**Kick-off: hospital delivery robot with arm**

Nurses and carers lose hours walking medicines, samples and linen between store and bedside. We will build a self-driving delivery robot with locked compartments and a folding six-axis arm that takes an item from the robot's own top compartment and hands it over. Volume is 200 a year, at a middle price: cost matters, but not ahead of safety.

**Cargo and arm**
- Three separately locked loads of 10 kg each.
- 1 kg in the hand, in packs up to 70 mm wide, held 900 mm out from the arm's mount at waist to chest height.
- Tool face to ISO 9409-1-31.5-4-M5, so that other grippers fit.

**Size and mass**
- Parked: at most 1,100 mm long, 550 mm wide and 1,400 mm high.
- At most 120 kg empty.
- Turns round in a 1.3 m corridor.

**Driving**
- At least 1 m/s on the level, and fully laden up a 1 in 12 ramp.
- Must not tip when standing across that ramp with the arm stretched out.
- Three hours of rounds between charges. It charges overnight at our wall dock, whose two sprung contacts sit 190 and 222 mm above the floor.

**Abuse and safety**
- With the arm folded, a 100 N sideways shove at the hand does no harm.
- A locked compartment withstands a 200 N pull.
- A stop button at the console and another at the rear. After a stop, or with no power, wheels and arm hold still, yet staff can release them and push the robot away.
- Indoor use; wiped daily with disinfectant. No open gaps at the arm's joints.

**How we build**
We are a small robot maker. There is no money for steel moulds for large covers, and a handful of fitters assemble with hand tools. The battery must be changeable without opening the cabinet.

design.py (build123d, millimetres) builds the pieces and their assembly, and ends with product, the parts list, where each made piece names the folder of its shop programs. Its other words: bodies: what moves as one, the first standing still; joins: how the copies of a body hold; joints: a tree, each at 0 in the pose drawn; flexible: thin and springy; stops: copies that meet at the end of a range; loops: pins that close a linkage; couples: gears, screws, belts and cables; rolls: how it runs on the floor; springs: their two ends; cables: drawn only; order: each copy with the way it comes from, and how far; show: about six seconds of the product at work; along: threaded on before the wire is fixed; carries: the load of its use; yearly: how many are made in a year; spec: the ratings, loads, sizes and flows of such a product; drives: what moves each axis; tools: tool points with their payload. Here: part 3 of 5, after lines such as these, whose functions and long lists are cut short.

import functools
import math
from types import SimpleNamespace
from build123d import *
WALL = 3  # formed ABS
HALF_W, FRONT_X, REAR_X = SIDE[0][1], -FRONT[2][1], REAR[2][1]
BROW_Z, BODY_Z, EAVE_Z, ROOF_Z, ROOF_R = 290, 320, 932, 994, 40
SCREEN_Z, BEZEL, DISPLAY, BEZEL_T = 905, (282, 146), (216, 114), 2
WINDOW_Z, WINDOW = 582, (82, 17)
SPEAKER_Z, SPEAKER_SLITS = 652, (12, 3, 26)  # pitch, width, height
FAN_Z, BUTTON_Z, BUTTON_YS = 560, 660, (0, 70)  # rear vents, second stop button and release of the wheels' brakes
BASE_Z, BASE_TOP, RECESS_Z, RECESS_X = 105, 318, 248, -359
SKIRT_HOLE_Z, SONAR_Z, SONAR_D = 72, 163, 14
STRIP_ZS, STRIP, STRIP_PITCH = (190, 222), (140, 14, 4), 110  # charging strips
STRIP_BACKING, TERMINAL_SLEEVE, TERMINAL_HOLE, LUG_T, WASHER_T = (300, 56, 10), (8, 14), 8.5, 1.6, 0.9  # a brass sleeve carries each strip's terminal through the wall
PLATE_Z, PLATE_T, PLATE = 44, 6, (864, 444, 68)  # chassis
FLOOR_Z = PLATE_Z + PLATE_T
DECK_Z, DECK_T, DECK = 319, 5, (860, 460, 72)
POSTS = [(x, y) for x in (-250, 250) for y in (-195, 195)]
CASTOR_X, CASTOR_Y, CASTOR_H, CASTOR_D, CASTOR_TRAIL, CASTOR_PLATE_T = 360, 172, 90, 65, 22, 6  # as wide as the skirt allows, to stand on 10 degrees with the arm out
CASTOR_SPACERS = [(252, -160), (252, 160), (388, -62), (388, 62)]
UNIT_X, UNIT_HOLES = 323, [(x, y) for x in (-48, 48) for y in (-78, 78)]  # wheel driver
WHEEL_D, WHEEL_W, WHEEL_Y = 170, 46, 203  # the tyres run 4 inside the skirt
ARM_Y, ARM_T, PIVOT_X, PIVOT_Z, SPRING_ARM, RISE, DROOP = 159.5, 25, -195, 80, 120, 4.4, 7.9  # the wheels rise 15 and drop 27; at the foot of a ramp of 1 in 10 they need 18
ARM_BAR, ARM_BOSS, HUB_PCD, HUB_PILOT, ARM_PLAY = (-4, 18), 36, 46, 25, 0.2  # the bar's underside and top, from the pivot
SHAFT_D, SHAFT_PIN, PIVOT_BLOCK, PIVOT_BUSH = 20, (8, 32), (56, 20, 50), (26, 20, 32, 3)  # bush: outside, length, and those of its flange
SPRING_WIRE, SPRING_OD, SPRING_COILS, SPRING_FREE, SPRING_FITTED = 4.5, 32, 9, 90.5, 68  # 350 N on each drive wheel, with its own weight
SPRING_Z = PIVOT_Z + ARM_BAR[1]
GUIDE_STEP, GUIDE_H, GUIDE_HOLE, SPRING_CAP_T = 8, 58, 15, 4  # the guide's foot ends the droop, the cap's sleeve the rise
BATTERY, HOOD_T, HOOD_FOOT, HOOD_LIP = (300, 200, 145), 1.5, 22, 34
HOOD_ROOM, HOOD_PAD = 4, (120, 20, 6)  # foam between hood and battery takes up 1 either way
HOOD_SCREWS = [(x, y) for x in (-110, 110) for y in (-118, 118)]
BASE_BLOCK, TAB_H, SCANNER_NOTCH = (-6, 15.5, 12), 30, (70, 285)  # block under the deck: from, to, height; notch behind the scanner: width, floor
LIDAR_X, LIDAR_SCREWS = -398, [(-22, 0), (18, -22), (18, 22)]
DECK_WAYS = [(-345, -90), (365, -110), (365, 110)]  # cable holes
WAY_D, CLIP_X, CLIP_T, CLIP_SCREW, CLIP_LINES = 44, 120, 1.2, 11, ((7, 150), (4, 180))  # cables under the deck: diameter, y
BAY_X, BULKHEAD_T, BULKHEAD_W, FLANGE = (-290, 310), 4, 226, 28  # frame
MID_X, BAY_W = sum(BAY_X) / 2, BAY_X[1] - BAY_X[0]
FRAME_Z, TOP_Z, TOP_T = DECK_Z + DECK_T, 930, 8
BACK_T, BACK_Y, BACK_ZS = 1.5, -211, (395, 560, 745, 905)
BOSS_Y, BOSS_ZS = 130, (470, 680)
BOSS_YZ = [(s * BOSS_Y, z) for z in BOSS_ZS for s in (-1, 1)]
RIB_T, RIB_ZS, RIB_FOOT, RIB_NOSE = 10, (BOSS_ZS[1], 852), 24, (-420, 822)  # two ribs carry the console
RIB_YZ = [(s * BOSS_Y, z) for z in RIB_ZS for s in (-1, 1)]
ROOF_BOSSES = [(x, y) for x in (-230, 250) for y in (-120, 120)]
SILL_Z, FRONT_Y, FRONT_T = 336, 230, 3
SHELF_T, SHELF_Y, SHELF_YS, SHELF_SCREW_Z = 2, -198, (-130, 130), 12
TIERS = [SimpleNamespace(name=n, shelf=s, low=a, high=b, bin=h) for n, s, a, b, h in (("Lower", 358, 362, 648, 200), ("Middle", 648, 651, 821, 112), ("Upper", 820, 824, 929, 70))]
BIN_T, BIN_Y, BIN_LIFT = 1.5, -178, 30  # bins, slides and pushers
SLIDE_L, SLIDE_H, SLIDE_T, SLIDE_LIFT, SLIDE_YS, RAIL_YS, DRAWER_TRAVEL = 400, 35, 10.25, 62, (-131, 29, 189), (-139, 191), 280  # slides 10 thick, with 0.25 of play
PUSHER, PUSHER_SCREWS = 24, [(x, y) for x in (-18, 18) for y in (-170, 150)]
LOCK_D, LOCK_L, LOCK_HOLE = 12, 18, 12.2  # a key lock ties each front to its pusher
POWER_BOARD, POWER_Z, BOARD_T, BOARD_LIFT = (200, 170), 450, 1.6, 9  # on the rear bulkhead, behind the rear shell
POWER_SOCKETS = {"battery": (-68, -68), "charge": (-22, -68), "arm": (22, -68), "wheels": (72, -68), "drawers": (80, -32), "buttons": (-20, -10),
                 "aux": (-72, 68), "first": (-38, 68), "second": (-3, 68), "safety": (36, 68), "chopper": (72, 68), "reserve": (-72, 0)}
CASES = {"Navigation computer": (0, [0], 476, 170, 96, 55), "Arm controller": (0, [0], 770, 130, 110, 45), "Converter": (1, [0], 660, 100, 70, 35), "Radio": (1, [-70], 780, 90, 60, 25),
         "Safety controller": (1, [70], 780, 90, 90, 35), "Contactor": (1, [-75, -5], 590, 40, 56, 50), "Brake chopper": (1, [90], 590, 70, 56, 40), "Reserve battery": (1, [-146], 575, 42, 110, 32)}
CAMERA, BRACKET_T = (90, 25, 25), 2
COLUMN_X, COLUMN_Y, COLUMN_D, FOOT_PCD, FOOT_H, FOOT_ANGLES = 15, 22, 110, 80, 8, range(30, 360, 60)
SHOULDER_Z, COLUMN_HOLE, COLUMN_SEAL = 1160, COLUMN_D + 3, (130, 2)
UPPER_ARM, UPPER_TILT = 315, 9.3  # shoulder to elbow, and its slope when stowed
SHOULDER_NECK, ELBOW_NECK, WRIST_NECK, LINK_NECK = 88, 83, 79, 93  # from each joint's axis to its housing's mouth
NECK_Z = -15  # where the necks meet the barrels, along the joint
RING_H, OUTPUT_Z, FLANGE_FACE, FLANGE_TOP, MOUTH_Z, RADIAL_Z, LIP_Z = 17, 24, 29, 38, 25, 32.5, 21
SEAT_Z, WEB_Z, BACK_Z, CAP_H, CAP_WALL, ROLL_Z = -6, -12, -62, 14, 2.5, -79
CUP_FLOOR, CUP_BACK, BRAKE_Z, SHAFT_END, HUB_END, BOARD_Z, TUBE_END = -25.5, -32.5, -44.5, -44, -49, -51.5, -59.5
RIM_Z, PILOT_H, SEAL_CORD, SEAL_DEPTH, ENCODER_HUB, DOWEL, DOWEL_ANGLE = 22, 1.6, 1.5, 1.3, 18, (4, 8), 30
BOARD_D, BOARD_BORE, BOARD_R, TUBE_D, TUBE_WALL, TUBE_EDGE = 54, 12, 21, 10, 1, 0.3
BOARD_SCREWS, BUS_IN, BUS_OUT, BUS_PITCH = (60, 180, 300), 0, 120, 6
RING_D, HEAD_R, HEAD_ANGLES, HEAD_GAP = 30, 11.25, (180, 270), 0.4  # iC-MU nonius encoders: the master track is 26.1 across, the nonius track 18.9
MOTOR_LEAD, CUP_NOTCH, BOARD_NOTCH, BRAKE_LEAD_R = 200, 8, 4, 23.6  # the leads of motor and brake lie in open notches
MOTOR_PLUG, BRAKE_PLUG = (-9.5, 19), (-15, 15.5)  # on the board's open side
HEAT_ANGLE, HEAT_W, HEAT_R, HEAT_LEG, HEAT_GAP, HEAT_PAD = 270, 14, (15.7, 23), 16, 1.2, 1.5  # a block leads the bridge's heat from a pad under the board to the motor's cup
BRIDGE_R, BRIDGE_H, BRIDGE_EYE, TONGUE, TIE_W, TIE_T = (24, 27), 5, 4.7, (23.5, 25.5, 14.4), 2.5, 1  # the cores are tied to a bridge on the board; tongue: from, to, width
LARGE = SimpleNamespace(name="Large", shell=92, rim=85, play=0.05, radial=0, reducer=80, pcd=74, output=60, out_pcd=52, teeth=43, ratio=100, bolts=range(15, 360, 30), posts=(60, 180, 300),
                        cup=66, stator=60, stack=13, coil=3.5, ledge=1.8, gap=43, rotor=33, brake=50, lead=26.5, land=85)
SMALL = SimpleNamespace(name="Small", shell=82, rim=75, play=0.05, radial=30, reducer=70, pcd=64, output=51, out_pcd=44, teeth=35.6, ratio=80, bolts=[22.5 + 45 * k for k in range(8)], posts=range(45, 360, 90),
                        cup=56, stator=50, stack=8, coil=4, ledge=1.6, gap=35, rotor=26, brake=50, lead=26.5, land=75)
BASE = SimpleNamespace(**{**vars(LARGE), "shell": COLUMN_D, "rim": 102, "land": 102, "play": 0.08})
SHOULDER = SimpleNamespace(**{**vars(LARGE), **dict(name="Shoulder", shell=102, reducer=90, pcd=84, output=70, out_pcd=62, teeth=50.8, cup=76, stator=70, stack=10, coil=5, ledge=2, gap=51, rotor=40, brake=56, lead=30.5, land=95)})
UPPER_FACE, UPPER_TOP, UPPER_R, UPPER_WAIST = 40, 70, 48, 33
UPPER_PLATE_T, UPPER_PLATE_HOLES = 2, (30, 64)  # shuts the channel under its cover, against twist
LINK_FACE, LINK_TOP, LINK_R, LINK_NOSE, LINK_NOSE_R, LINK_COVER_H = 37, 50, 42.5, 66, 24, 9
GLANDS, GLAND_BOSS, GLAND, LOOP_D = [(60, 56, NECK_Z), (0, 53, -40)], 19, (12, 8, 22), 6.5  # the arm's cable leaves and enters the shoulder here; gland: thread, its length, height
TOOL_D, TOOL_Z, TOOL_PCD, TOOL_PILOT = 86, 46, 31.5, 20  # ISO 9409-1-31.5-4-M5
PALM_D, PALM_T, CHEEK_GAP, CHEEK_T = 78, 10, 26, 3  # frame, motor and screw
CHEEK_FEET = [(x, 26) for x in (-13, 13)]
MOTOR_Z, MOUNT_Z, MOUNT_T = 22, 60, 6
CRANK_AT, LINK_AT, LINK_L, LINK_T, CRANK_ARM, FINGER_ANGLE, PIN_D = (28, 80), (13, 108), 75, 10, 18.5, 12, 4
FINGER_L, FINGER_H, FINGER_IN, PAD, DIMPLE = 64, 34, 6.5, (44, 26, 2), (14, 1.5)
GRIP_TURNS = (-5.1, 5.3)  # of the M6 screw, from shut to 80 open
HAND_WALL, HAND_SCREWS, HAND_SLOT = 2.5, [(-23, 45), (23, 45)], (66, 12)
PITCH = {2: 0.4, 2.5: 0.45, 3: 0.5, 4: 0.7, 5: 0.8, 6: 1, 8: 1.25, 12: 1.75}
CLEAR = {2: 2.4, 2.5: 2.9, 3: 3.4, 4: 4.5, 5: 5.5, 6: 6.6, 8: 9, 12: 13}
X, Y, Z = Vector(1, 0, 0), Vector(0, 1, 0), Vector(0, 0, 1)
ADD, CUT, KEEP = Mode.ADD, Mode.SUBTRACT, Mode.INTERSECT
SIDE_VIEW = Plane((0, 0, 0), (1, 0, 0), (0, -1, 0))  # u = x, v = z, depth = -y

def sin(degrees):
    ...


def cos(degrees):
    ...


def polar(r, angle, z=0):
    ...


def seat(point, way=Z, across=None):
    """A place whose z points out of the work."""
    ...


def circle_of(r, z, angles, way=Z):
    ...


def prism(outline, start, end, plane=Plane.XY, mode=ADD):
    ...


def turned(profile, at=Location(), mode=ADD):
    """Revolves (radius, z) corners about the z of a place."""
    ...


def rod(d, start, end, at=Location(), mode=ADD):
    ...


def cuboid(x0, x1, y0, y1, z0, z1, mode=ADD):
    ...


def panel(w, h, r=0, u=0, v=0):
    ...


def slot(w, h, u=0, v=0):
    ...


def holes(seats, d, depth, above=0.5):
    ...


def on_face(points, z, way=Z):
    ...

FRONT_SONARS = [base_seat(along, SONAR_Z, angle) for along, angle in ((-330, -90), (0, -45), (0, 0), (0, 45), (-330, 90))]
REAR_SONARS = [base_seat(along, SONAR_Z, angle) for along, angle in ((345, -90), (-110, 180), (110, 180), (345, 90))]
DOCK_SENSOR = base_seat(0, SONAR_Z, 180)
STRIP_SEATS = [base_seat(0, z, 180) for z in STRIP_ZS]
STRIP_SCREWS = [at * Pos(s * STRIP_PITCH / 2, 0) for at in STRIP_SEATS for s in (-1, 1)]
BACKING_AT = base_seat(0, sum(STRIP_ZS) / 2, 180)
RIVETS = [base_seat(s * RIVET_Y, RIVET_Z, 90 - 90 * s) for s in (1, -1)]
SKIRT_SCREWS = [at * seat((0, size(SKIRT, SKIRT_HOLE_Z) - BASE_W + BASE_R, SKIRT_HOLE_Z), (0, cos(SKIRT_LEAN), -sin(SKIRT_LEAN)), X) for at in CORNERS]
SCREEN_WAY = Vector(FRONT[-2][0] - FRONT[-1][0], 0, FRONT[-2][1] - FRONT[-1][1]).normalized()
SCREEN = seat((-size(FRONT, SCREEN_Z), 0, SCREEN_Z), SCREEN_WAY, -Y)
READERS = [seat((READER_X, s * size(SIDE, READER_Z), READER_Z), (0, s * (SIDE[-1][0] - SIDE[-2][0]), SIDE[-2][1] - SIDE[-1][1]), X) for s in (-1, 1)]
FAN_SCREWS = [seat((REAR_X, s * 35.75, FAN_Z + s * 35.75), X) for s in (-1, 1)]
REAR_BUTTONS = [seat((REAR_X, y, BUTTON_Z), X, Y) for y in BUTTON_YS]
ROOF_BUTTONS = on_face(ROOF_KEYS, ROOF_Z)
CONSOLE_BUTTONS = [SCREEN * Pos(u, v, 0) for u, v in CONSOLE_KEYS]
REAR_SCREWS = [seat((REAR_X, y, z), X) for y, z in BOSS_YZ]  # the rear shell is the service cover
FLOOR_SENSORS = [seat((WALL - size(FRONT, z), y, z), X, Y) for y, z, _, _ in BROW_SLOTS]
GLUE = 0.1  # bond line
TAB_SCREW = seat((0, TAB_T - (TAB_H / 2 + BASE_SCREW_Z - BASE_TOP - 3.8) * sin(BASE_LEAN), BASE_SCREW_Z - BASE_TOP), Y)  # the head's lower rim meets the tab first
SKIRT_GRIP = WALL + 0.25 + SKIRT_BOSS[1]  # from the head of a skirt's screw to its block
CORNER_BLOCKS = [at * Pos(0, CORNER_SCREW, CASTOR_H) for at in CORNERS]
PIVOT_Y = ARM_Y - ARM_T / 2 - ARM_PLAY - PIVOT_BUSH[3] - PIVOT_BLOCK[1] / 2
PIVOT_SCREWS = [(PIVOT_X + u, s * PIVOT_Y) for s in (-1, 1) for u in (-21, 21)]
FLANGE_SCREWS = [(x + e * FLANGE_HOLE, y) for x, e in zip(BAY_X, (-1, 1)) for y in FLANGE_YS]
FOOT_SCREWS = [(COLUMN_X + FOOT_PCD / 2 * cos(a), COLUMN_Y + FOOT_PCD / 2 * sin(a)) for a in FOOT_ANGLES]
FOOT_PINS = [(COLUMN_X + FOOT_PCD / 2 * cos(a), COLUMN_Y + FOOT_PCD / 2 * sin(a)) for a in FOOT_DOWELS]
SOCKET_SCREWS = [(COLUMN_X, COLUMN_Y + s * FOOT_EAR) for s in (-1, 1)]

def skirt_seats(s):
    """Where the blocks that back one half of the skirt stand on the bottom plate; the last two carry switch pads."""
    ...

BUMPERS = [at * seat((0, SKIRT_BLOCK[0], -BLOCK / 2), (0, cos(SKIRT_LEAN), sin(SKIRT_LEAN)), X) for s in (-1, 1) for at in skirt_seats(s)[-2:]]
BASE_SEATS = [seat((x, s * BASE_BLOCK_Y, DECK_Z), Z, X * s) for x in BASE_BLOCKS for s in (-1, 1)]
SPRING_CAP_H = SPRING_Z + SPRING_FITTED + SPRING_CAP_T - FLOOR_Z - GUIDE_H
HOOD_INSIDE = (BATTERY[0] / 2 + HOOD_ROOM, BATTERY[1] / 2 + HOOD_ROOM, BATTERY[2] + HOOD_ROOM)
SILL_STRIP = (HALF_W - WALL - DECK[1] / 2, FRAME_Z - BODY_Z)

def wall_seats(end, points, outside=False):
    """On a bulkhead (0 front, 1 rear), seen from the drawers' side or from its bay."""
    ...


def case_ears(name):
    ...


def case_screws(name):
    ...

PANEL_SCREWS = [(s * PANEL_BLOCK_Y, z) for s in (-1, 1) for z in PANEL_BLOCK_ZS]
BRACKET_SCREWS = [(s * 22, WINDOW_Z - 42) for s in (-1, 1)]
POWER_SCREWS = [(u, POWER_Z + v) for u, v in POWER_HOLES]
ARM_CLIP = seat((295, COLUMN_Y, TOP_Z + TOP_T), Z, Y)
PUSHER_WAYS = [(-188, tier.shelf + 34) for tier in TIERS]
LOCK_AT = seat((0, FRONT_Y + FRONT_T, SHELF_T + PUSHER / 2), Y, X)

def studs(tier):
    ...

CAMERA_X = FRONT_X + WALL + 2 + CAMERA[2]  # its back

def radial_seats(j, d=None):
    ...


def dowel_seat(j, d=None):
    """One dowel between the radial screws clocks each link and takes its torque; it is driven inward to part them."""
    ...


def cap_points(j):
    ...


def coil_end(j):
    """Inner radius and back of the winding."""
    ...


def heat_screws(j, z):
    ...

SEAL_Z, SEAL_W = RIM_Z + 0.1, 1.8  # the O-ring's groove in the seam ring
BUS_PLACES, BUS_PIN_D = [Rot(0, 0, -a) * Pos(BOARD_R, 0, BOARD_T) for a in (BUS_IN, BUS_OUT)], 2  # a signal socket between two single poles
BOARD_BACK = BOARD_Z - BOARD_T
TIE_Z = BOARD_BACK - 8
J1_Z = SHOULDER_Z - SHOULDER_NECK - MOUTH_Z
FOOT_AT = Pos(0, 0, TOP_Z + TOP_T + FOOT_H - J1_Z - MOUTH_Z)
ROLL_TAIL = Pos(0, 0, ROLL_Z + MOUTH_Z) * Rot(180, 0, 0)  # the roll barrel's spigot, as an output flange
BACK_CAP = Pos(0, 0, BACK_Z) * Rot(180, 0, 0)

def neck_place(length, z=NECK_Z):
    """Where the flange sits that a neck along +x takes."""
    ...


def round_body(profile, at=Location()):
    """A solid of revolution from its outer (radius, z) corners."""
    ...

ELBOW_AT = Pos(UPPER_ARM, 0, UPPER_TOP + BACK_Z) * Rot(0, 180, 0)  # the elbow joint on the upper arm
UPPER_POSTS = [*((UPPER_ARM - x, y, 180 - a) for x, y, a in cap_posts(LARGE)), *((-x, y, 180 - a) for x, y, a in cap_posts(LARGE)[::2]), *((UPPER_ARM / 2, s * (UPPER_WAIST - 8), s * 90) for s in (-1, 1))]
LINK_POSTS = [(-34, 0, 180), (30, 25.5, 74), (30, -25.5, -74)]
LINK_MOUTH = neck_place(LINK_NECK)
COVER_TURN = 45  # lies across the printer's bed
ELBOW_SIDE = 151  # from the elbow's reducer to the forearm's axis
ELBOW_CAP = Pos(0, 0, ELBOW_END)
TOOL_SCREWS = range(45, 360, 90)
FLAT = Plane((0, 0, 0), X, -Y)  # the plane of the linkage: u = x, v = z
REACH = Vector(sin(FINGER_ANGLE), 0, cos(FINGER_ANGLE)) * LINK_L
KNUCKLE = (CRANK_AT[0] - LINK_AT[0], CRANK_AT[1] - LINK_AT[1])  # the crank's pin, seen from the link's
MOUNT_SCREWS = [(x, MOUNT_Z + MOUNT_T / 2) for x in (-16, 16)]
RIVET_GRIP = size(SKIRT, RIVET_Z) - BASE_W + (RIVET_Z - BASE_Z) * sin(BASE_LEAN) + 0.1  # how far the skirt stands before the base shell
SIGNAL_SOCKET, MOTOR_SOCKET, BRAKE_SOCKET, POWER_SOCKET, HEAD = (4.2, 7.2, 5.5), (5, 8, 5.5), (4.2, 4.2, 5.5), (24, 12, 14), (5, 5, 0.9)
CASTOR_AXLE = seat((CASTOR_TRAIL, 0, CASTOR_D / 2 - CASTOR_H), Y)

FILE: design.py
def make_castor_fork():
    low = CASTOR_D / 2 - CASTOR_H
    with BuildPart() as fork:
        prism([(-25, -11.5), (25, -11.5), (CASTOR_TRAIL + 14, low - 11, 10), (CASTOR_TRAIL - 8, low - 11, 10), (-25, -20)], -18.5, 18.5, SIDE_VIEW)
        prism(panel(32, 100, 3, 0, -64), -60, 60, Plane.YZ, CUT)
        turned([(5.1, -11.5), (25, -11.5), (23, -6.55), (5.1, -6.55)])
        rod(10.2, 0, -20, mode=CUT)
        rod(8, -22, 22, CASTOR_AXLE)
    return fork.part


def make_castor_wheel():
    with BuildPart() as wheel:
        turned([(4.05, -15.9), (9, -15.9), (9, -6), (22, -6), (24, -12.5), (CASTOR_D / 2, -12.5, 4), (CASTOR_D / 2, 12.5, 4), (24, 12.5), (22, 6), (9, 6), (9, 15.9), (4.05, 15.9)], CASTOR_AXLE)
    return wheel.part


def make_battery():
    with BuildPart() as battery:
        prism(panel(*BATTERY[:2], 8), 0, BATTERY[2])
        chamfer(battery.faces().sort_by(Axis.Z)[-1].edges(), 3)
        cuboid(BATTERY[0] / 2 - 1, BATTERY[0] / 2 + 12, -32, -2, 96, 112)  # keyed plug
        for s in (-1, 1):  # handles
            x = s * BATTERY[0] / 2
            prism([(x, -55), (x + s * 24, -55, 10), (x + s * 24, 55, 10), (x, 55), (x, 47), (x + s * 18, 47, 5), (x + s * 18, -47, 5), (x, -47)], 70, 84)
    return battery.part


def finned_case(w, h, depth, ears, fins=True):
    """A finned case on a flange of 2 with a hole at each ear."""
    with BuildPart() as case:
        prism(panel(max(w, 2 * abs(ears[0][0]) + 12), max(h, 2 * abs(ears[0][1]) + 12), 3), 0, 2)
        prism(panel(w, h, 3), 2, depth)
        if fins:
            with Locations((0, 0, depth)):
                with GridLocations(10, 1, int(w / 10) - 1, 1):
                    Box(5, h + 1, 8, mode=CUT)
        holes(on_face(ears, 2), CLEAR[4], 3)
    return case.part


DRIVER = (106, 140, 34)


def make_wheel_driver():
    return finned_case(*DRIVER, UNIT_HOLES)


def make_cased(name, fins=True):
    return finned_case(*CASES[name][3:], case_ears(name), fins)


def make_lidar():
    """Hangs under the deck."""
    with BuildPart() as lidar:
        prism(panel(62, 62, 14), -32, 0)
        turned([(0, -32), (30, -32), (29, -63, 4), (0, -63)])
        holes(on_face(LIDAR_SCREWS, 0), 4, 8)
    return lidar.part


def make_sonar():
    return round_body([(SONAR_D / 2 - 0.1, -18), (SONAR_D / 2 - 0.1, 0.1), (8.5, 0.1), (8.5, 1.2, -0.6)])


def make_display():
    with BuildPart() as display:
        prism(panel(DISPLAY[0] + 12, DISPLAY[1] + 8, 3), -3, 0)
        prism(panel(*DISPLAY, 1), 0, BEZEL_T)
        prism(panel(150, 76, 3), -16, -3)
    return display.part


def make_depth_camera():
    """Its back is z = 0."""
    with BuildPart() as camera:
        prism(slot(*CAMERA[:2]), 0, CAMERA[2])
        holes(on_face([(y, 0) for y, _ in BRACKET_SCREWS], 0, -Z), 3, 6)
        holes(on_face([(x, 0) for x in (-28, -8, 10, 28)], CAMERA[2]), 9, 1)
    return camera.part


def make_speaker():
    with BuildPart() as speaker:
        turned([(0, 5), (21, 1), (22, 0), (25, 0), (25, 3), (14, 9), (14, 16), (0, 16)])
    return speaker.part


def make_reader():
    with BuildPart() as reader:
        prism(panel(54, 30, 3), 0, 3)
        rod(12, 2.2, 4, mode=CUT)
    return reader.part


def make_fan():
    with BuildPart() as fan:
        prism(panel(80, 80, 5), 0, 25)
        rod(76, 0, 25, mode=CUT)
        rod(32, 1, 25)
        cuboid(-39, 39, -2, 2, 22, 25)
        for a in range(0, 360, 72):
            with Locations(Rot(0, 0, a) * Pos(25, 0, 11) * Rot(50, 0, 0)):
                Box(22, 20, 1.2)
        holes(on_face([(x, y) for x in (-35.75, 35.75) for y in (-35.75, 35.75)], 25), 4.5, 26)
    return fan.part


def make_stop_button():
    return round_body([(6, -30), (6, -14), (8, -14), (8, 0), (10, 0), (10, 4), (6.5, 4), (6.5, 8), (14.5, 9), (14.5, 20, 6)])


def make_push_button():
    return round_body([(8, -30), (8, 0), (9.5, 0), (9.5, 2, -0.8), (6.5, 2), (6.5, 3, -0.3)])


def make_drawer_lock():
    """Its spindle screws into the pusher's rod, and only the key turns it."""
    with BuildPart() as lock:
        turned([(0, -LOCK_L - 8), (2, -LOCK_L - 8, -0.4), (2, -LOCK_L), (LOCK_D / 2, -LOCK_L, -0.5), (LOCK_D / 2, 0), (8, 0), (8, 2, -0.8), (4, 2), (4, -3), (2.6, -3), (2.6, 1.5), (0, 1.5)])
    return lock.part


def make_cabinet_rail():
    """Along x, its back on z = 0."""
    with BuildPart() as rail:
        prism(panel(SLIDE_H, 8.5, 1.5, 0, 4.25), FRONT_Y - 4 - SLIDE_L, FRONT_Y - 4, Plane.YZ)
        prism(panel(SLIDE_H - 8, 20, 0, 0, 11.2), -300, 300, Plane.YZ, CUT)
        holes(on_face([(x, 0) for x in SLIDE_YS], 1.2), CLEAR[4], 2)
    return rail.part


def make_drawer_rail():
    with BuildPart() as rail:
        prism(panel(SLIDE_H - 8.1, 7, 1.5, 0, SLIDE_T - 3.5), FRONT_Y - 4 - SLIDE_L + 5, FRONT_Y - 4, Plane.YZ)
        prism(panel(SLIDE_H - 10.5, 20, 0, 0, SLIDE_T - 11.2), -300, 300, Plane.YZ, CUT)
        holes(on_face([(x, 0) for x in RAIL_YS], SLIDE_T), CLEAR[4], 2)
    return rail.part


PUSHER_AXIS, ROD_END = seat((0, 0, SHELF_T + PUSHER / 2), Y), FRONT_Y + FRONT_T - LOCK_L
PUSHER_LEAD = (PUSHER / 2, PUSHER_WAYS[0][0], SHELF_T + PUSHER / 2)


def make_pusher_case():
    with BuildPart() as case:
        prism(panel(PUSHER, PUSHER, 4, 0, SHELF_T + PUSHER / 2), -FRONT_Y + 20, -SHELF_Y, SIDE_VIEW)
        for y in {y for _, y in PUSHER_SCREWS}:
            cuboid(-24, 24, y - 6, y + 6, SHELF_T, SHELF_T + 3)
        holes(on_face(PUSHER_SCREWS, SHELF_T + 3), CLEAR[4], 4)
        rod(12.1, -120.5, FRONT_Y, PUSHER_AXIS, CUT)
    return case.part


def make_pusher_rod():
    with BuildPart() as ram:
        rod(12, -120, ROD_END, PUSHER_AXIS)
        rod(4, ROD_END - 10, ROD_END, PUSHER_AXIS, CUT)
    return ram.part


# ======================================================================== Where each copy goes, and in which order
PLACES, BODIES, JOINS, CABLES, SCREWS = {}, {"frame": []}, [], [], {}


def fit(piece, places, body="frame"):
    names = []
    for at in places if isinstance(places, list) else [places]:
        PLACES.setdefault(piece, []).append(at)
        names.append(f"{piece}-{len(PLACES[piece])}")
    BODIES.setdefault(body, []).extend(names)
    return names


def xyz(v):
    return [round(c, 4) + 0.0 for c in Vector(v)]


def axis(at):
    return at.z_axis.direction


def put(names, way=None, travel=0):
    return {"put": names, "from": xyz(way), "travel": travel} if way is not None else {"put": names}


def group(name, steps, way, travel):
    return [{"group": name, "steps": steps}, put(["@" + name], way, travel)]


def join(how, base, names):
    JOINS.extend([name, base[0], how] for name in names)
    return names


def each(names, seats, travel, sign=1):
    """One step for each direction that the seats face."""
    ways = {}
    for name, at in zip(names, seats):
        ways.setdefault(tuple(xyz(axis(at) * sign)), []).append(name)
    return [put(same, way, travel) for way, same in ways.items()]


def screws(kind, m, length, seats, body="frame", black=False):
    name = f"{'Black' if black else kind.capitalize()} screw M{m}x{length}"
    SCREWS[name] = (kind, m, length)
    return each(fit(name, seats, body), seats, length + 3)


def panel_mounted(piece, seats, t, travel=40, body="frame"):
    """From outside, with its nut behind a panel of thickness t."""
    nuts = [at * Pos(0, 0, -t) * Rot(180, 0, 0) for at in seats]
    return each(fit(piece, seats, body), seats, travel) + each(fit(piece + " nut", nuts, body), nuts, travel)


def bonded(shell, piece, seats):
    """Fixing blocks or bosses with their inserts, bonded to a shell."""
    steps = []
    for at in seats:
        block = join("glue", shell, fit(piece, at))
        insert = join("press", block, fit("Insert", at))  # knurled and set hot
        steps += [put(block, axis(at) if "boss" in piece else -at.y_axis.direction, 40), put(insert, axis(at), 8)]
    return steps


def cable(d, path, finish="black rubber"):
    """path: (body, corner) pairs; the cable bends round each corner."""
    points, through = [Vector(p) for _, p in path], []
    legs = [b - a for a, b in zip(points, points[1:])]
    ways = [leg.normalized() for leg in legs]
    room = [leg.length / (1 if k in (0, len(legs) - 1) else 2) for k, leg in enumerate(legs)]
    for (body, _), p, a, b, before, after in zip(path, points, ways[:1] + ways, ways + ways[-1:], [0] + room, room + [0]):
        run = min(3.4 * d * math.tan(math.radians(a.get_angle(b)) / 2), before, after)
        for q, way in ((p - a * run, a), (p + b * run, b)):
            if not through or (q - Vector(through[-1][1])).length > 0.5:
                through.append([body, xyz(q), xyz(way)])
    CABLES.append({"d": d, "finish": finish, "through": through})


def on(body, *points, at=Location()):
    return [(body, (at * Pos(p)).position) for p in points]


def wire(d, *points, finish="black rubber"):
    cable(d, on("frame", *points), finish)


JOINTS, COUPLES, DRIVES, LOOPS, STOPS, SPRINGS, WHEELS = [], [], [], [], [], [], []


def hinge(name, parent, body, at, **more):
    JOINTS.append({"name": name, "type": "hinge", "on": parent, "moves": body, "at": xyz(at.position), "axis": xyz(axis(at)), **more})

# ---- Chassis
def castor_truck(end):
    turn, top = Rot(0, 0, 90 - 90 * end), CASTOR_H + CASTOR_PLATE_T
    steps = [put(fit("Castor plate", Pos(0, 0, CASTOR_H) * turn))]
    for s, side in ((-1, "left"), (1, "right")):
        at, name = Pos(end * CASTOR_X, s * CASTOR_Y, CASTOR_H), f"{'front' if end < 0 else 'rear'} {side} castor"
        wheel = fit("Castor wheel", at, name + " wheel")
        steps += [put(fit("Castor stem", at) + fit("Castor fork", at, name) + wheel, -Z, 30), put(fit("Nut M12", at * Pos(0, 0, CASTOR_PLATE_T)), Z, 20)]
        hinge(name, "frame", name, at)
        hinge(name + " wheel", name, name + " wheel", at * CASTOR_AXLE)
        WHEELS.append([name + " wheel", wheel[0]])
    spacers, corners = [(end * x, y) for x, y in CASTOR_SPACERS], [at for at in CORNER_BLOCKS if at.position.X * end > 0]
    steps += [put(fit("Corner block", corners), -Z, 10), *screws("button", 4, 12, [at * Pos(0, 0, CASTOR_PLATE_T) for at in corners])]
    return [put(fit("Castor spacer", on_face(spacers, FLOOR_Z)), Z, 30), *screws("button", 6, 16, on_face(spacers, PLATE_Z, -Z)),
            *group(f"castors {end:+}", steps, Z, 130), *screws("button", 6, 16, on_face(spacers, top))]


def drive_unit():
    """Both swing arms are pinned to the cross shaft, and go in with it as one."""
    pivot, body = Pos(PIVOT_X, 0, PIVOT_Z), "swing arms"
    shaft = fit("Cross shaft", pivot * Location(SIDE_VIEW), body)
    unit, guides, springs = [put(shaft)], [], []
    hinge("suspension", "frame", body, pivot * seat((0, 0, 0), Y), range=[-RISE, DROOP])  # the wheels follow a dip in the floor until the arms meet the guides' feet
    for s, side in ((-1, "left"), (1, "right")):
        wheel, flat, bearing = f"{side} wheel", pivot * Pos(0, s * ARM_Y, 0) * Location(SIDE_VIEW) * Pos(0, 0, -ARM_T / 2), pivot * Pos(0, s * PIVOT_Y, 0) * Rot(0, 0, 90 - 90 * s)
        hub, guide = seat((0, s * (ARM_Y + ARM_T / 2), WHEEL_D / 2), Y * s, X), Pos(PIVOT_X + SPRING_ARM, s * ARM_Y, 0)
        lever, block = fit("Swing arm", flat, body), fit("Pivot block", bearing)
        bush = join("press", block, fit("Pivot bush", bearing * seat((0, PIVOT_BLOCK[1] / 2, 0), Y)))
        stator, rotor, tyre = fit("Hub motor stator", hub, body), fit("Hub motor rotor", hub, wheel), fit("Tyre", hub, wheel)
        pin = join("press", shaft, join("press", lever, fit("Pivot pin", pivot * Pos(0, s * ARM_Y, -SHAFT_PIN[1] / 2), body)))
        unit += [*group(f"{side} pivot", [put(block), put(bush, Y * s, 25)], Y * s, 55), put(lever, Y * s, 30), put(pin, Z, 40), put(stator + rotor + tyre, Y * s, 20),
                 *screws("cap", 6, 35, [hub * p for p in circle_of(HUB_PCD / 2, -ARM_T, range(45, 360, 90), -Z)], body)]
        post, spring, cap = fit("Spring guide", guide * Pos(0, 0, FLOOR_Z)), fit("Suspension spring", guide * Pos(0, 0, SPRING_Z)), fit("Spring cap", guide * Pos(0, 0, FLOOR_Z + GUIDE_H))
        guides += [put(post, Z, 30), *screws("button", 6, 16, [seat(guide.position + Z * PLATE_Z, -Z)])]
        springs += [put(spring, Z, 30), put(cap, Z, 75), *screws("cap", 6, 80, [guide * Pos(0, 0, FLOOR_Z + GUIDE_H + SPRING_CAP_H)])]
        hinge(wheel, body, wheel, seat(hub.position, -Y))
        STOPS.extend({"joint": "suspension", "at": a, "between": lever + b} for a, b in ((-RISE, cap), (DROOP, post)))
        SPRINGS.append({"copy": spring[0], "from": [body, xyz(guide.position + Z * SPRING_Z)], "to": ["frame", xyz(guide.position + Z * (SPRING_Z + SPRING_FITTED))]})
        DRIVES.append({"joint": wheel, "by": stator + rotor, "rated": 9, "peak": 25, "speed": 810, "brake": True})
        WHEELS.append([wheel, tyre[0]])
    return [*guides, *group("drive", unit, Z, 140), *screws("button", 6, 16, on_face(PIVOT_SCREWS, PLATE_Z, -Z)), *springs]


def clips(d, seats):
    return [*each(fit(f"Cable clip {d}", seats), seats, 15), *screws("button", 4, 8, [at * Pos(CLIP_SCREW, 0, 2 * CLIP_T) for at in seats])]


def deck():
    plate = fit("Deck", Pos(0, 0, DECK_Z))
    steps = [put(plate), put(join("snap", plate, fit("Deck grommet", on_face(DECK_WAYS, FRAME_Z))), Z, 10)]
    for d, y in CLIP_LINES:
        steps += clips(d, [seat((x, s * y, DECK_Z), -Z, Y * s) for x in (-CLIP_X, CLIP_X) for s in (-1, 1)])
    return group("deck", [*steps, put(fit("Base block", BASE_SEATS), -Z, 10), *screws("button", 4, 12, [at * Pos(0, 0, DECK_T) for at in BASE_SEATS])], Z, 40)


UNIT_Z = CASTOR_H + CASTOR_PLATE_T


def skirt_backing():
    seats = skirt_seats(-1) + skirt_seats(1)
    blocks, steps = fit("Skirt block", seats), []
    for k, (block, at) in enumerate(zip(blocks, seats)):
        steps += group(f"skirt block {k + 1}", [put([block]), put(join("press", [block], fit("Insert", at)), -Z, 8)], Z, 10)
    for block, at in zip(blocks[4:6] + blocks[10:], BUMPERS):
        steps += [put(join("glue", [block], fit("Bumper pad", at)), axis(at), 8)]
    return [*steps, *screws("button", 4, 12, [at * Pos(0, 0, PLATE_T) for at in seats])]


def chassis():
    return [put(fit("Bottom plate", Pos(0, 0, PLATE_Z))), *skirt_backing(), *castor_truck(-1), *castor_truck(1), *drive_unit(),
            put(fit("Wheel driver", Pos(-UNIT_X, 0, UNIT_Z)), Z, 40), *screws("button", 4, 8, on_face([(x - UNIT_X, y) for x, y in UNIT_HOLES], UNIT_Z + 2)),
            put(fit("Post", on_face(POSTS, FLOOR_Z)), Z, 60), *screws("button", 8, 20, on_face(POSTS, PLATE_Z, -Z)), *deck(), *screws("button", 8, 20, on_face(POSTS, FRAME_Z)),
            put(fit("Laser scanner", Pos(LIDAR_X, 0, DECK_Z)), -X, 100), *screws("button", 4, 10, on_face([(LIDAR_X + x, y) for x, y in LIDAR_SCREWS], FRAME_Z))]


def battery():
    """Behind the rear base shell, hood and battery lift over the castor plate and slide out."""
    floor, (x, y, z) = Pos(0, 0, FLOOR_Z), HOOD_INSIDE
    pack, hood, low = fit("Battery", floor), fit("Battery hood", floor), z - HOOD_LIP + HOOD_PAD[1] / 2 + 2
    pads = [floor * at for s in (-1, 1) for at in (seat((s * 90, 0, z), -Z, Y), seat((s * x, 0, low), X * -s, Y), seat((0, s * y, low), Y * -s, X))]
    return [{"put": pack, "path": [xyz(Z * 55), xyz(X * 640)]}, {"group": "hood", "steps": [put(hood), *each(join("glue", hood, fit("Hood pad", pads)), pads, 10)]},
            {"put": ["@hood"], "path": [xyz(Z * 60), xyz(X * 640)]}, *screws("button", 5, 8, on_face(HOOD_SCREWS, FLOOR_Z + HOOD_T))]


LUGS = [at * Pos(0, 0, -TERMINAL_SLEEVE[1]) * Rot(180, 0, 180) for at in STRIP_SEATS]


def charging_strips(shell):
    """Each terminal clamps metal only: strip, sleeve, lug, spring washer and nut."""
    backing = join("glue", shell, fit("Strip backing", BACKING_AT * Pos(0, 0, -WALL - GLUE)))
    inserts, out = join("press", backing, fit("Insert", [at * Pos(0, 0, -WALL - GLUE) for at in STRIP_SCREWS])), axis(BACKING_AT)
    return [*group("strip backing", [put(backing), put(inserts, out, 8)], -out, 20), put(fit("Charging strip", STRIP_SEATS), out, 10), *screws("countersunk", 4, 12, [at * Pos(0, 0, STRIP[2]) for at in STRIP_SCREWS]),
            *screws("countersunk", 4, 25, [at * Pos(0, 0, STRIP[2]) for at in STRIP_SEATS]), put(fit("Terminal sleeve", STRIP_SEATS), -out, 25), put(fit("Lug", LUGS), -out, 12),
            put(fit("Spring washer", [at * Pos(0, 0, LUG_T) for at in LUGS]), -out, 12), put(fit("Nut M4", [at * Pos(0, 0, LUG_T + WASHER_T) for at in LUGS]), -out, 12)]


def base_covers():
    """All come off from outside, with the cabinet shut."""
    steps, shells = [], []
    for end, name, sonars, path in ((-1, "Front base shell", FRONT_SONARS, [Z * -32, X * -560]), (1, "Rear base shell", REAR_SONARS, [X * 480])):
        shell, tabs = fit(name, Location()), [at * Pos(0, BASE_BLOCK[1], BASE_TOP - DECK_Z) for at in BASE_SEATS if at.position.X * end > 0]
        parts = [put(shell), *(put(join("glue", shell, fit("Base tab", at)), -at.y_axis.direction, 20) for at in tabs), *each(join("glue", shell, fit("Sonar", sonars)), sonars, 22)]
        if end < 0:
            for side, s in (("Left", -1), ("Right", 1)):
                parts += [put(join("glue", shell, fit(f"{side} {piece}", Location())), polar(1, 180 - 45 * s), 30) for piece in ("light tape", "diffuser")]
        else:
            parts += [put(join("glue", shell, fit("Dock sensor", DOCK_SENSOR)), axis(DOCK_SENSOR), 22), *charging_strips(shell)]
        steps += [{"group": name.lower(), "steps": parts}, {"put": ["@" + name.lower()], "path": [xyz(move) for move in path]},
                  *screws("button", 4, 12, [at * TAB_SCREW for at in tabs], black=True)]
        shells += shell
    for s, corners in ((-1, SKIRT_SCREWS[:2]), (1, SKIRT_SCREWS[2:])):
        skirt, bosses = fit("Skirt", Rot(0, 0, 90 + 90 * s)), [at * Pos(0, 0, -SKIRT_GRIP) for at in corners]
        steps += [*group(f"skirt {s:+}", [put(skirt), *each(join("glue", skirt, fit("Skirt boss", bosses)), bosses, 15, -1)], Y * s, 270), *screws("button", 4, 16, corners, black=True)]
    return steps + [put(join("snap", [shell], fit("Push rivet", at * Pos(0, 0, RIVET_GRIP))), axis(at), 12) for shell, at in zip(shells, RIVETS)]


# ---- Cabinet
POWER_AT = seat((BAY_X[1] + BULKHEAD_T + BOARD_LIFT, 0, POWER_Z), X, Y)


def power_board():
    board, feet = fit("Power board", POWER_AT), wall_seats(1, POWER_SCREWS, True)
    sockets = join("solder", board, fit("Power socket", [POWER_AT * p for p in on_face(POWER_SOCKETS.values(), BOARD_T)]))
    return [put(fit("Power board spacer", feet), X, 15), *group("power board", [put(board), put(sockets, X, 15)], X, 40), *screws("button", 4, 14, [at * Pos(0, 0, BOARD_LIFT + BOARD_T) for at in feet])]


def top_plate():
    plate, top = fit("Top plate", Pos(0, 0, TOP_Z)), TOP_Z + TOP_T
    return group("top plate", [put(plate), put(join("press", plate, fit("Foot dowel", on_face(FOOT_PINS, TOP_Z))), Z, 20), *clips(7, [ARM_CLIP]),
                               put(fit("Foot socket", Pos(COLUMN_X, COLUMN_Y, top)), Z, 15), *screws("button", 4, 8, on_face(SOCKET_SCREWS, top + 2))], Z, 30)


def cabinet_frame():
    front, rear = fit("Front bulkhead", Location()), fit("Rear bulkhead", Location())
    steps = [put(front + rear, Z, 40), *screws("cap", 5, 10, on_face(FLANGE_SCREWS, FRAME_Z + BULKHEAD_T)), put(join("snap", rear, fit("Grommet", wall_seats(1, PUSHER_WAYS, True))), X, 8),
             put(fit("Back wall", Location()), -Y, 40), *screws("button", 4, 6, [at * Pos(0, 0, BACK_T) for end in (0, 1) for at in wall_seats(end, [(BACK_Y, z) for z in BACK_ZS])]),
             *top_plate(), *screws("cap", 5, 12, on_face(FLANGE_SCREWS, TOP_Z - BULKHEAD_T, -Z)), *power_board()]
    for name, (end, ys, z, *_) in CASES.items():
        out = X * (2 * end - 1)
        at = [seat(p.position, out, Y) for p in wall_seats(end, [(y, z) for y in ys], True)]
        steps += [put(fit(name, at), out, 60), *screws("button", 4, 6, [p * Pos(0, 0, 2) for p in wall_seats(end, case_screws(name), True)])]
    bracket = [put(fit("Camera bracket", Location())), put(fit("Depth camera", seat((CAMERA_X, 0, WINDOW_Z), -X, Y)), -X, 20),
               *screws("button", 3, 6, [seat((CAMERA_X + BRACKET_T, y, WINDOW_Z), X) for y, _ in BRACKET_SCREWS])]
    steps += [*group("depth camera", bracket, -X, 60), *screws("button", 4, 6, [p * Pos(0, 0, BRACKET_T) for p in wall_seats(0, BRACKET_SCREWS, True)])]
    for end in (0, 1):
        rails = [rail_place(end, tier) for tier in TIERS]
        steps += [put(fit("Cabinet rail", rails), axis(rails[0]), 30), *screws("button", 4, 6, [at * Pos(y, 0, 1.2) for at in rails for y in SLIDE_YS])]
    return steps


def rail_place(end, tier):
    return seat((BAY_X[end], 0, tier.shelf + SLIDE_LIFT), X * (1 - 2 * end), Y)


def cabinet_covers():
    shell, bosses = fit("Front shell", Location()), [at * Rot(180, 0, 0) for at in wall_seats(0, BOSS_YZ[:2], True)]
    bezel = join("glue", shell, fit("Bezel", SCREEN * Pos(0, 0, GLUE)))
    screen = group("screen", [put(bezel), put(join("glue", bezel, fit("Display", SCREEN * Pos(0, 0, GLUE))), -SCREEN_WAY, 10)], SCREEN_WAY, 30)
    front = [put(shell), *bonded(shell, "Front boss", bosses), *screen, put(join("glue", shell, fit("Camera window", seat((FRONT_X, 0, WINDOW_Z), -X, Y))), -X, 10),
             put(join("glue", shell, fit("Speaker", seat((FRONT_X + WALL + GLUE, 0, SPEAKER_Z), X))), X, 20),
             put(join("glue", shell, fit("Floor sensor", [at * Pos(0, 0, GLUE) for at in FLOOR_SENSORS])), X, 20),
             *panel_mounted("Push button", [at * Pos(0, 0, GLUE + BEZEL_T) for at in CONSOLE_BUTTONS], BEZEL_T + GLUE + WALL, 34)]
    for s in (-1, 1):
        rib = join("glue", shell, fit("Console rib", Pos(0, s * BOSS_Y, 0)))
        front += [put(rib, X, 190), put(join("press", rib, fit("Insert", [at * Rot(180, 0, 0) for at in wall_seats(0, [(s * BOSS_Y, z) for z in RIB_ZS], True)])), X, 8)]
    steps = [*group("front shell", front, -X, 180), *screws("button", 4, 10, wall_seats(0, BOSS_YZ[:2] + RIB_YZ))]
    steps += [put(fit("Rear boss", wall_seats(1, BOSS_YZ, True)), X, 20), *screws("button", 4, 12, wall_seats(1, BOSS_YZ))]
    rear = [put(fit("Rear shell", Location())), put(fit("Fan", seat((REAR_X - WALL, 0, FAN_Z), -X, Y)), -X, 30), *screws("button", 4, 35, FAN_SCREWS),
            put(fit("Nut M4", [at * Pos(0, 0, -WALL - 25) * Rot(180, 0, 0) for at in FAN_SCREWS]), -X, 12),
            *panel_mounted("Stop button", REAR_BUTTONS[:1], WALL), *panel_mounted("Push button", REAR_BUTTONS[1:], WALL)]
    for s, name in ((-1, "Left panel"), (1, "Right frame")):
        side, points = fit(name, Location()), [p for p in PANEL_SCREWS if p[0] * s > 0]
        blocks = [Location(Plane(at.position, (Y * s).cross(-axis(at)), -axis(at))) for end in (0, 1) for at in wall_seats(end, points, True)]
        if s > 0:  # the frame's sill is bonded to the edge of the deck
            steps += [put(join("glue", side, join("glue", ["Deck-1"], fit("Sill strip", Pos(0, (DECK[1] + SILL_STRIP[0]) / 2, BODY_Z + SILL_STRIP[1] / 2)))), Y, 20)]
        steps += [*group(name.lower(), [put(side), *bonded(side, "Panel block", blocks)], Y * s, 90), *screws("button", 4, 10, wall_seats(0, points) + wall_seats(1, points))]
    roof = fit("Roof", Location())
    top = [put(roof), *bonded(roof, "Roof boss", on_face(ROOF_BOSSES, TOP_Z + TOP_T, -Z)), *each(join("glue", roof, fit("Card reader", [at * Pos(0, 0, GLUE) for at in READERS])), READERS, 10),
           put(join("glue", roof, fit("Column seal", Pos(COLUMN_X, COLUMN_Y, ROOF_Z))), Z, 10), *panel_mounted("Stop button", ROOF_BUTTONS[:1], WALL), *panel_mounted("Push button", ROOF_BUTTONS[1:], WALL)]
    return [*steps, *group("roof", top, Z, 170), *screws("button", 4, 14, on_face(ROOF_BOSSES, TOP_Z, -Z)), *group("rear shell", rear, X, 140), *screws("button", 4, 12, REAR_SCREWS)]


def drawers():
    shelves, trays = [], []
    for tier in TIERS:
        body, at = f"{tier.name.lower()} drawer", Pos(MID_X, 0, tier.shelf)
        shelf, case, ram = fit("Shelf", at), fit("Pusher case", at), fit("Pusher rod", at, body)
        anchors = join("press", shelf, fit("Clinch nut", [at * p for p in on_face(PUSHER_SCREWS, 0, -Z)]))
        shelves += [*group(f"{tier.name.lower()} shelf", [put(shelf), put(anchors, -Z, 8), put(case + ram, Z, 30), *screws("button", 4, 8, [at * p for p in on_face(PUSHER_SCREWS, SHELF_T + 3)])], Y, 460),
                    *screws("button", 4, 6, [p * Pos(0, 0, SHELF_T) for end in (0, 1) for p in wall_seats(end, [(y, tier.shelf + SHELF_SCREW_Z) for y in SHELF_YS])])]
        tray, front = fit(f"{tier.name} bin", at, body), fit(f"{tier.name} front", at, body)
        nuts = [rail_place(end, tier) * Pos(y, 0, SLIDE_T + BIN_T) for end in (0, 1) for y in RAIL_YS]
        pins = [at * seat((x, FRONT_Y + FRONT_T, z), -Y) for x, z in studs(tier)]
        parts = [put(tray), *each(join("press", tray, fit("Clinch nut", nuts, body)), nuts, 8)]
        parts += [put(fit("Drawer rail", rail_place(end, tier), body), X * (2 * end - 1), 20) for end in (0, 1)]
        parts += [*screws("button", 4, 5, [p * Pos(0, 0, -BIN_T - 1.2) * Rot(180, 0, 0) for p in nuts], body),
                  *group(f"{tier.name.lower()} front", [put(front), put(join("press", front, fit("Stud", pins, body)), Y, 15), *panel_mounted("Drawer lock", [at * LOCK_AT], FRONT_T, 30, body)], Y, 20),
                  put(fit("Nut M4", [p * Pos(0, 0, FRONT_T + BIN_T) for p in pins], body), -Y, 12)]
        trays += group(body, parts, Y, 440)
        JOINTS.append({"name": body, "type": "slide", "on": "frame", "moves": body, "at": xyz(at.position + Z * SLIDE_LIFT), "axis": [0, 1, 0], "range": [0, DRAWER_TRAVEL]})
        DRIVES.append({"joint": body, "by": case + ram, "rated": 60, "peak": 100, "speed": 60, "brake": True})
    return shelves + trays


# ---- Arm: the place of each joint and link
J1 = Pos(COLUMN_X, COLUMN_Y, J1_Z)
J2 = seat((COLUMN_X, COLUMN_Y - NECK_Z, SHOULDER_Z), Y, -Z)
UPPER_AT = seat(J2.position, Y, Vector(cos(UPPER_TILT), 0, sin(UPPER_TILT)))
J3 = UPPER_AT * ELBOW_AT
ELBOW_PLACE = seat(J3.position, -Y, -X)
J4 = ELBOW_PLACE * neck_place(ELBOW_NECK, ELBOW_SIDE) * Pos(0, 0, MOUTH_Z) * Rot(180, 0, 0) * Pos(0, 0, -ROLL_Z)
J5 = seat(J4.position - X * (MOUTH_Z + WRIST_NECK) + Y * NECK_Z, -Y, X)
LINK_PLACE = J5 * Rot(0, 0, 180)
J6 = LINK_PLACE * LINK_MOUTH * Pos(0, 0, MOUTH_Z) * Rot(180, 0, 0) * Pos(0, 0, -ROLL_Z)
HAND = seat(J6.position - X * TOOL_Z, -X, -Y)
# Rated is what the motor gives all day through its reducer, peak what the reducer and the 8 A bridge bear.
# The ranges are the joints' own: the controller keeps the arm clear of itself and of the cabinet.
# name, size, place, turn of the motor in its housing, body before, body after, place of the next link, range, rated, peak, speed
AXES = [("base", BASE, J1, 0, "frame", "shoulder", J2 * neck_place(SHOULDER_NECK), (-175, 175), 46, 70, 90),
        ("shoulder", SHOULDER, J2, 120, "shoulder", "upper arm", UPPER_AT, (-130 - 90 + UPPER_TILT, 130 - 90 + UPPER_TILT), 57, 80, 90),
        ("elbow", LARGE, J3, 0, "upper arm", "forearm", ELBOW_PLACE, (UPPER_TILT - 330, UPPER_TILT), 46, 70, 90),
        ("forearm roll", SMALL, J4, 0, "forearm", "wrist", J5 * neck_place(WRIST_NECK), (-175, 175), 10, 30, 180),
        ("wrist pitch", SMALL, J5, 45, "wrist", "wrist link", LINK_PLACE, (-120, 120), 10, 30, 180),
        ("wrist roll", SMALL, J6, 0, "wrist link", "hand", HAND * Pos(0, 0, -TOOL_Z), (-180, 180), 10, 30, 180)]
SOCKET_Z = BOARD_BACK - SIGNAL_SOCKET[2]


def motor_leads(j, motor, body):
    """Both pass the board in its notch, and turn back into their sockets."""
    z, start = coil_end(j)[1], min(j.lead, j.stator / 2 - j.ledge - 1.3)
    swerve = [(start, z - 3.2), (j.lead, z - 3.2 - j.lead + start)] if start < j.lead else []
    for d, way, (x, y), finish in ((2.5, [(start, z), *swerve, (j.lead, SOCKET_Z - 9)], MOTOR_PLUG, "red rubber"), (1.6, [(BRAKE_LEAD_R, BRAKE_Z), (BRAKE_LEAD_R, SOCKET_Z - 5.5)], BRAKE_PLUG, "black rubber")):
        cable(d, on(body, *(polar(r, MOTOR_LEAD, h) for r, h in way), (x, -y, way[-1][1]), (x, -y, SOCKET_Z), at=motor), finish)


def joint(k, housing):
    """Steps that build the motor aside, and fit it, its reducer and its flange into a housing."""
    name, j, at, turn, fixed, moved, link, travel, rated, peak, speed = AXES[k]
    motor, spin, out, kind = at * Rot(0, 0, turn), f"{name} rotor", axis(at), j.name
    flipped = motor * Pos(0, 0, BOARD_Z) * Rot(180, 0, 0)
    shaft, cup, plate = fit(f"{kind} rotor shaft", motor, spin), fit(f"{kind} motor cup", motor, fixed), fit(f"{kind} front plate", motor, fixed)
    magnets, stator = join("glue", shaft, fit(f"{kind} rotor", motor, spin)), join("glue", cup, fit(f"{kind} stator", motor, fixed))
    front, rear = (join("press", shaft, fit(f"Bearing {size_name} inner", motor * Pos(0, 0, z), spin)) + fit(f"Bearing {size_name} outer", motor * Pos(0, 0, z), fixed) for size_name, z in (("6803", -1), ("6802", CUP_FLOOR - 5)))
    join("press", plate, front[1:])
    wave = join("press", shaft, fit(f"{kind} wave generator", motor, spin))
    # The wave generator is pressed on while the shaft's bare rear end stands on the anvil, so that no force passes a bearing.
    rotor = [put(shaft), put(magnets, -out, 45), *group(f"{name} front plate", [put(plate), put(front, -out, 12)], out, 35), put(wave, out, 12), put(rear, -out, 30)]
    board = fit("Drive board", flipped, fixed)
    poles = fit("Bus socket", [flipped * p * Pos(0, s * BUS_PITCH, 0) for p in BUS_PLACES for s in (-1, 1)], fixed)
    leads = fit("Motor socket", flipped * Pos(*MOTOR_PLUG, BOARD_T), fixed) + fit("Brake socket", flipped * Pos(*BRAKE_PLUG, BOARD_T), fixed)
    sockets = join("solder", board, poles + fit("Signal socket", [flipped * p for p in BUS_PLACES], fixed) + leads)
    hub, brake = join("glue", shaft, fit("Encoder hub", motor, spin)), "Brake" if j in (BASE, LARGE) else f"{kind} brake"
    centring = fit("Bearing 6700 inner", link * Pos(0, 0, HUB_END), moved) + join("press", hub, fit("Bearing 6700 outer", motor * Pos(0, 0, HUB_END), spin))
    heads = join("solder", board, fit("Encoder head", [flipped * Rot(0, 0, a) * Pos(HEAD_R, 0, z) for a, z in zip(HEAD_ANGLES, (BOARD_T, -HEAD[2]))], fixed))
    parts = [put(cup), put(stator + fit(f"{kind} windings", motor, fixed), out, 30), put(fit("Wave washer", motor * Pos(0, 0, CUP_FLOOR - 5.5), fixed), out, 35),
             *group(spin, rotor, out, 55), put(fit(brake, motor, fixed) + join("glue", shaft, fit(f"{brake} disc", motor, spin)), -out, 20),
             *group(f"{name} encoder", [put(hub), put(centring, -out, 8), put(join("glue", hub, fit("Motor encoder ring", motor, spin)), -out, 8)], -out, 12)]
    if j is not SMALL:  # the wrist's bridges lose 1.4 W, which their boards shed
        side = motor * Rot(0, 0, HEAT_ANGLE)
        block = fit(f"{kind} heat block", side, fixed)
        parts += [put(block, -out, 20), *screws("cap", 2.5, 20, [side * p for p in heat_screws(j, CUP_BACK - HEAT_LEG)], fixed),
                  put(join("glue", block, fit("Heat pad", side * Pos(sum(HEAT_R) / 2, 0, BOARD_Z + HEAT_GAP - HEAT_PAD), fixed)), -out, 5)]
    bridge, feet = fit("Tie bridge", motor, fixed), [motor * p for p in circle_of(BOARD_R, BOARD_BACK, BOARD_SCREWS, -Z)]
    parts += [put(fit("Board spacer", [motor * p for p in circle_of(BOARD_R, BOARD_Z, BOARD_SCREWS)], fixed), -out, 10),
              *group(f"{name} board", [put(board), put(sockets + heads[:1], -out, 8), put(heads[1:], out, 8)], -out, 15),
              *group(f"{name} bridge", [put(bridge), put(join("glue", bridge, fit("Bridge sleeve", feet, fixed)), out, 8)], -out, 12), *screws("cap", 2.5, 30, [p * Pos(0, 0, BRIDGE_H) for p in feet], fixed)]
    ties = join("tie", bridge, fit("Cable tie", [motor * Rot(0, 0, a) * Pos(0, 0, TIE_Z) for a in (BUS_IN, BUS_OUT)], fixed))
    case, spline = fit(f"{kind} reducer case", motor, fixed), fit(f"{kind} reducer output", link, moved)
    own = "Base" if j is BASE else kind
    flange = fit(f"{own} flange", link, moved)
    tube = join("press", centring, join("glue", flange, fit("Wire tube", link, moved)))
    ring, seal = join("glue", housing, fit(f"{own} ring", at, fixed)), fit(f"Seal {j.land}", at * Pos(0, 0, SEAL_Z + SEAL_W / 2), fixed)
    hinge(name, fixed, moved, at, range=list(travel))
    hinge(spin, fixed, spin, at)
    COUPLES.append({"follows": spin, "drive": name, "ratio": j.ratio + 1, "between": wave + spline, "unit": True})
    DRIVES.append({"joint": name, "by": stator + magnets, "rated": rated, "peak": peak, "speed": speed, "brake": True})
    motor_leads(j, motor, fixed)
    return [put(housing), put(ring, out, 12), *group(f"{name} motor", parts, out, 90), put(case + spline, out, 35),
            *screws("cap", 3, 30, [motor * p for p in circle_of(j.pcd / 2, RING_H, j.bolts)], fixed), put(seal, out, 6),
            *group(f"{name} flange", [put(flange), put(tube, -out, 12), put(join("glue", tube, fit("Tube liner", link, moved)), out, 95)], out, 95), *screws("cap", 3, 10, [link * p for p in circle_of(j.out_pcd / 2, FLANGE_FACE, j.bolts)], moved),
            put(join("glue", tube, fit("Output encoder ring", link, moved)), -out, 8), {"put": ties, "in_place": "tied"}]


def collar(j, at, body, link, d=None, length=8):
    """Dowel and screws round the mouth of a link."""
    pin = at * dowel_seat(j, d)
    return [put(join("press", link, fit("Link dowel", pin * Pos(0, 0, -DOWEL[1] - 0.1), body)), axis(pin), 12), *screws("countersunk", 3, length, [at * p for p in radial_seats(j, d)], body)]


def cover(piece, at, points, body, turn=0, length=8):
    return [put(fit(piece, at * Rot(0, 0, -turn), body), axis(at), 20), *screws("cap", 3, length, [at * p for p in on_face([p[:2] for p in points], 3)], body)]

def hand():
    cheeks = [HAND, HAND * Rot(0, 0, 180)]
    up, along = HAND.y_axis.direction, axis(HAND)
    across = lambda at, x, z, y=0: at * seat((x, y, z), Y, X)
    mount, case = fit("Motor mount", HAND, "hand"), fit("Grip motor", HAND, "hand")
    spindle, nut = fit("Grip screw", HAND, "grip screw"), fit("Grip nut", HAND * Pos(0, 0, CRANK_AT[1]), "grip nut")
    plates = fit("Cheek", cheeks, "hand")
    steps = [put(mount), put(case + spindle, -along, 45), *screws("cap", 2, 6, [HAND * p for p in on_face([(0, s * 8.5) for s in (-1, 1)], MOUNT_Z + MOUNT_T - 2.5)], "hand"), put(nut, along, 30)]
    for plate, at in zip(plates, cheeks):
        steps += [put([plate], at.y_axis.direction, 20), *screws("cap", 2.5, 8, [across(at, x, z, CHEEK_GAP / 2 + CHEEK_T) for x, z in MOUNT_SCREWS], "hand")]
    hinge("grip", "hand", "grip screw", HAND, range=[-360 * t for t in GRIP_TURNS[::-1]])
    JOINTS.append({"name": "grip nut", "type": "slide", "on": "hand", "moves": "grip nut", "at": xyz((HAND * Pos(0, 0, CRANK_AT[1])).position), "axis": xyz(along), "range": list(GRIP_TURNS)})
    COUPLES.append({"follows": "grip nut", "drive": "grip", "ratio": -PITCH[6] / 360, "between": nut + spindle})
    DRIVES.append({"joint": "grip", "by": case + spindle, "rated": 0.2, "peak": 0.3, "speed": 2400})  # 40 N at the pads; the screw locks itself
    for at, side in zip(cheeks, ("left", "right")):
        crank, link, finger = (f"{side} {part}" for part in ("crank", "link", "finger"))
        knuckle, out = at * Pos(LINK_AT[0] + REACH.X, 0, LINK_AT[1] + REACH.Z), at.x_axis.direction
        tip = fit("Finger", knuckle, finger)
        parts = [put(tip), put(join("glue", tip, fit("Finger pad", knuckle * seat((-FINGER_IN, 0, FINGER_L - 4 - PAD[0] / 2), -X, Z), finger)), -out, 8)]
        pins = []
        for piece, body, (x, z), (u, v) in (("Finger link", link, LINK_AT, (0, 0)), ("Crank", crank, CRANK_AT, KNUCKLE)):
            parts += [put(fit(piece, at * Pos(x, 0, z) * Location(FLAT), body), -along, 40), put(join("glue", tip, fit("Finger pin", across(knuckle, u, v, -15), finger)), up, 35)]
            spacers = fit("Link spacer", [across(at, x, z, y) for y in (LINK_T / 2 + 0.05, 0.05 - CHEEK_GAP / 2)], "hand")
            pin = fit("Link pin", across(at, x, z, -16), "hand")
            JOINS.extend([pin[0], plate, "press"] for plate in plates)
            pins += [put(spacers, out, 35), put(pin, up, 35)]
            hinge(body, "hand", body, across(at, x, z), range=[-17, 18])
        steps += [*group(finger, parts, out, 40), *pins]
        hinge(finger, crank, finger, across(knuckle, *KNUCKLE), range=[-18, 17])
        LOOPS.append({"between": [link, finger], "at": xyz(knuckle.position), "axis": xyz(up)})
        LOOPS.append({"between": ["grip nut", crank], "type": "slot", "along": xyz(out), "at": xyz((at * Pos(CRANK_AT[0] - CRANK_ARM, 0, CRANK_AT[1])).position), "axis": xyz(up)})
    ring = fit("Tool ring", AXES[5][6], "hand")
    shell = fit("Upper hand shell", HAND, "hand")
    return [*group("tool ring", [put(ring), put(join("snap", ring, fit("Grommet", AXES[5][6] * seat((0, 0, FLANGE_TOP), -Z), "hand")), -along, 10)], along, 20), *collar(SMALL, AXES[5][6], "hand", ring, TOOL_D, 10),
            put(join("press", ring, fit("Tool dowel", HAND * Pos(0, TOOL_PCD / 2, -6), "hand")), along, 14),
            put(fit("Palm", HAND, "hand"), along, 12), *screws("cap", 5, 12, [HAND * p for p in circle_of(TOOL_PCD / 2, PALM_T - 5.5, TOOL_SCREWS)], "hand"),
            *group("linkage", steps, along, 20), *screws("cap", 4, 10, [at * p for at in cheeks for p in on_face(CHEEK_FEET, PALM_T + CHEEK_T)], "hand"),
            *group("camera shell", [put(shell), put(join("glue", shell, fit("Hand camera", HAND, "hand")), -along, 30)], up, 50), put(fit("Lower hand shell", cheeks[1], "hand"), -up, 50),
            *screws("cap", 3, 6, [across(at, x, z, CHEEK_GAP / 2 + CHEEK_T + 3) for at in cheeks for x, z in HAND_SCREWS], "hand")]


def arm():
    elbow, wrist, link = fit("Elbow", ELBOW_PLACE, "forearm"), fit("Wrist", J5, "wrist"), fit("Wrist link", LINK_PLACE, "wrist link")
    forearm = [put(elbow), *cover("Large cap", ELBOW_PLACE * ELBOW_CAP, cap_points(LARGE), "forearm"),
               *group("forearm roll", joint(3, fit("Roll barrel", J4, "forearm")), -X, 20), *collar(SMALL, J4 * ROLL_TAIL, "forearm", elbow),
               *group("wrist pitch", joint(4, wrist) + cover("Small cap", J5 * BACK_CAP, cap_points(SMALL), "wrist"), -X, 20), *collar(SMALL, AXES[3][6], "wrist", wrist),
               put(link, -Y, 90), *collar(SMALL, LINK_PLACE, "wrist link", link),
               *group("wrist roll", joint(5, fit("Roll barrel", J6, "wrist link")), -X, 20), *collar(SMALL, J6 * ROLL_TAIL, "wrist link", link),
               *cover("Wrist link cover", LINK_PLACE * Pos(0, 0, LINK_TOP), LINK_POSTS, "wrist link"), *hand()]
    column, shoulder, upper = fit("Column", J1), fit("Shoulder", J2, "shoulder"), fit("Upper arm", UPPER_AT, "upper arm")
    glands = fit("Gland", [J2 * seat(p, Y) for p in GLANDS], "shoulder")
    plate = join("glue", upper, fit("Upper arm plate", UPPER_AT * Pos(0, 0, UPPER_TOP), "upper arm"))
    steps = [*joint(0, column), put(fit("Column foot", J1 * FOOT_AT), -Z, 20), *collar(BASE, J1 * FOOT_AT, "frame", column),
             *group("shoulder", joint(1, shoulder) + [put(glands, -X, 12)] + cover("Shoulder cap", J2 * BACK_CAP, cap_points(SHOULDER), "shoulder"), Z, 20), *collar(BASE, AXES[0][6], "shoulder", shoulder),
             *group("upper arm", joint(2, upper) + [put(plate, Y, 10)], Y, 60), *collar(LARGE, UPPER_AT, "upper arm", upper),
             *cover("Upper arm cover", UPPER_AT * Pos(0, 0, UPPER_TOP + UPPER_PLATE_T), UPPER_POSTS, "upper arm", COVER_TURN, 10), *group("forearm", forearm, -Y, 40), *collar(LARGE, ELBOW_PLACE, "forearm", elbow)]
    return [*group("arm", steps, Z, 80), *screws("cap", 6, 18, on_face(FOOT_SCREWS, TOP_Z, -Z))]


# Every screw in metal is set with medium thread locker.
ORDER = [*chassis(), *cabinet_frame(), *cabinet_covers(), *arm(), *drawers(), *battery(), *base_covers()]


# ======================================================================== Cables
# Inside the arm the bus is three cores side by side: 2 mm2 in PTFE for each pole, and between them CAN with the run and release lines.
# Each has a slim plug of its own at both ends, which passes the wire tubes and the open glands, and is tied down just behind it.
# Outside the shoulder they lie in one polyurethane sheath, which the two glands grip and seal.
CORES, TURN_Z = ((-1, 2.3), (0, 2.6), (1, 2.3)), SOCKET_Z - 12.5  # they turn round under each cap
CORE_PITCH = 2.5
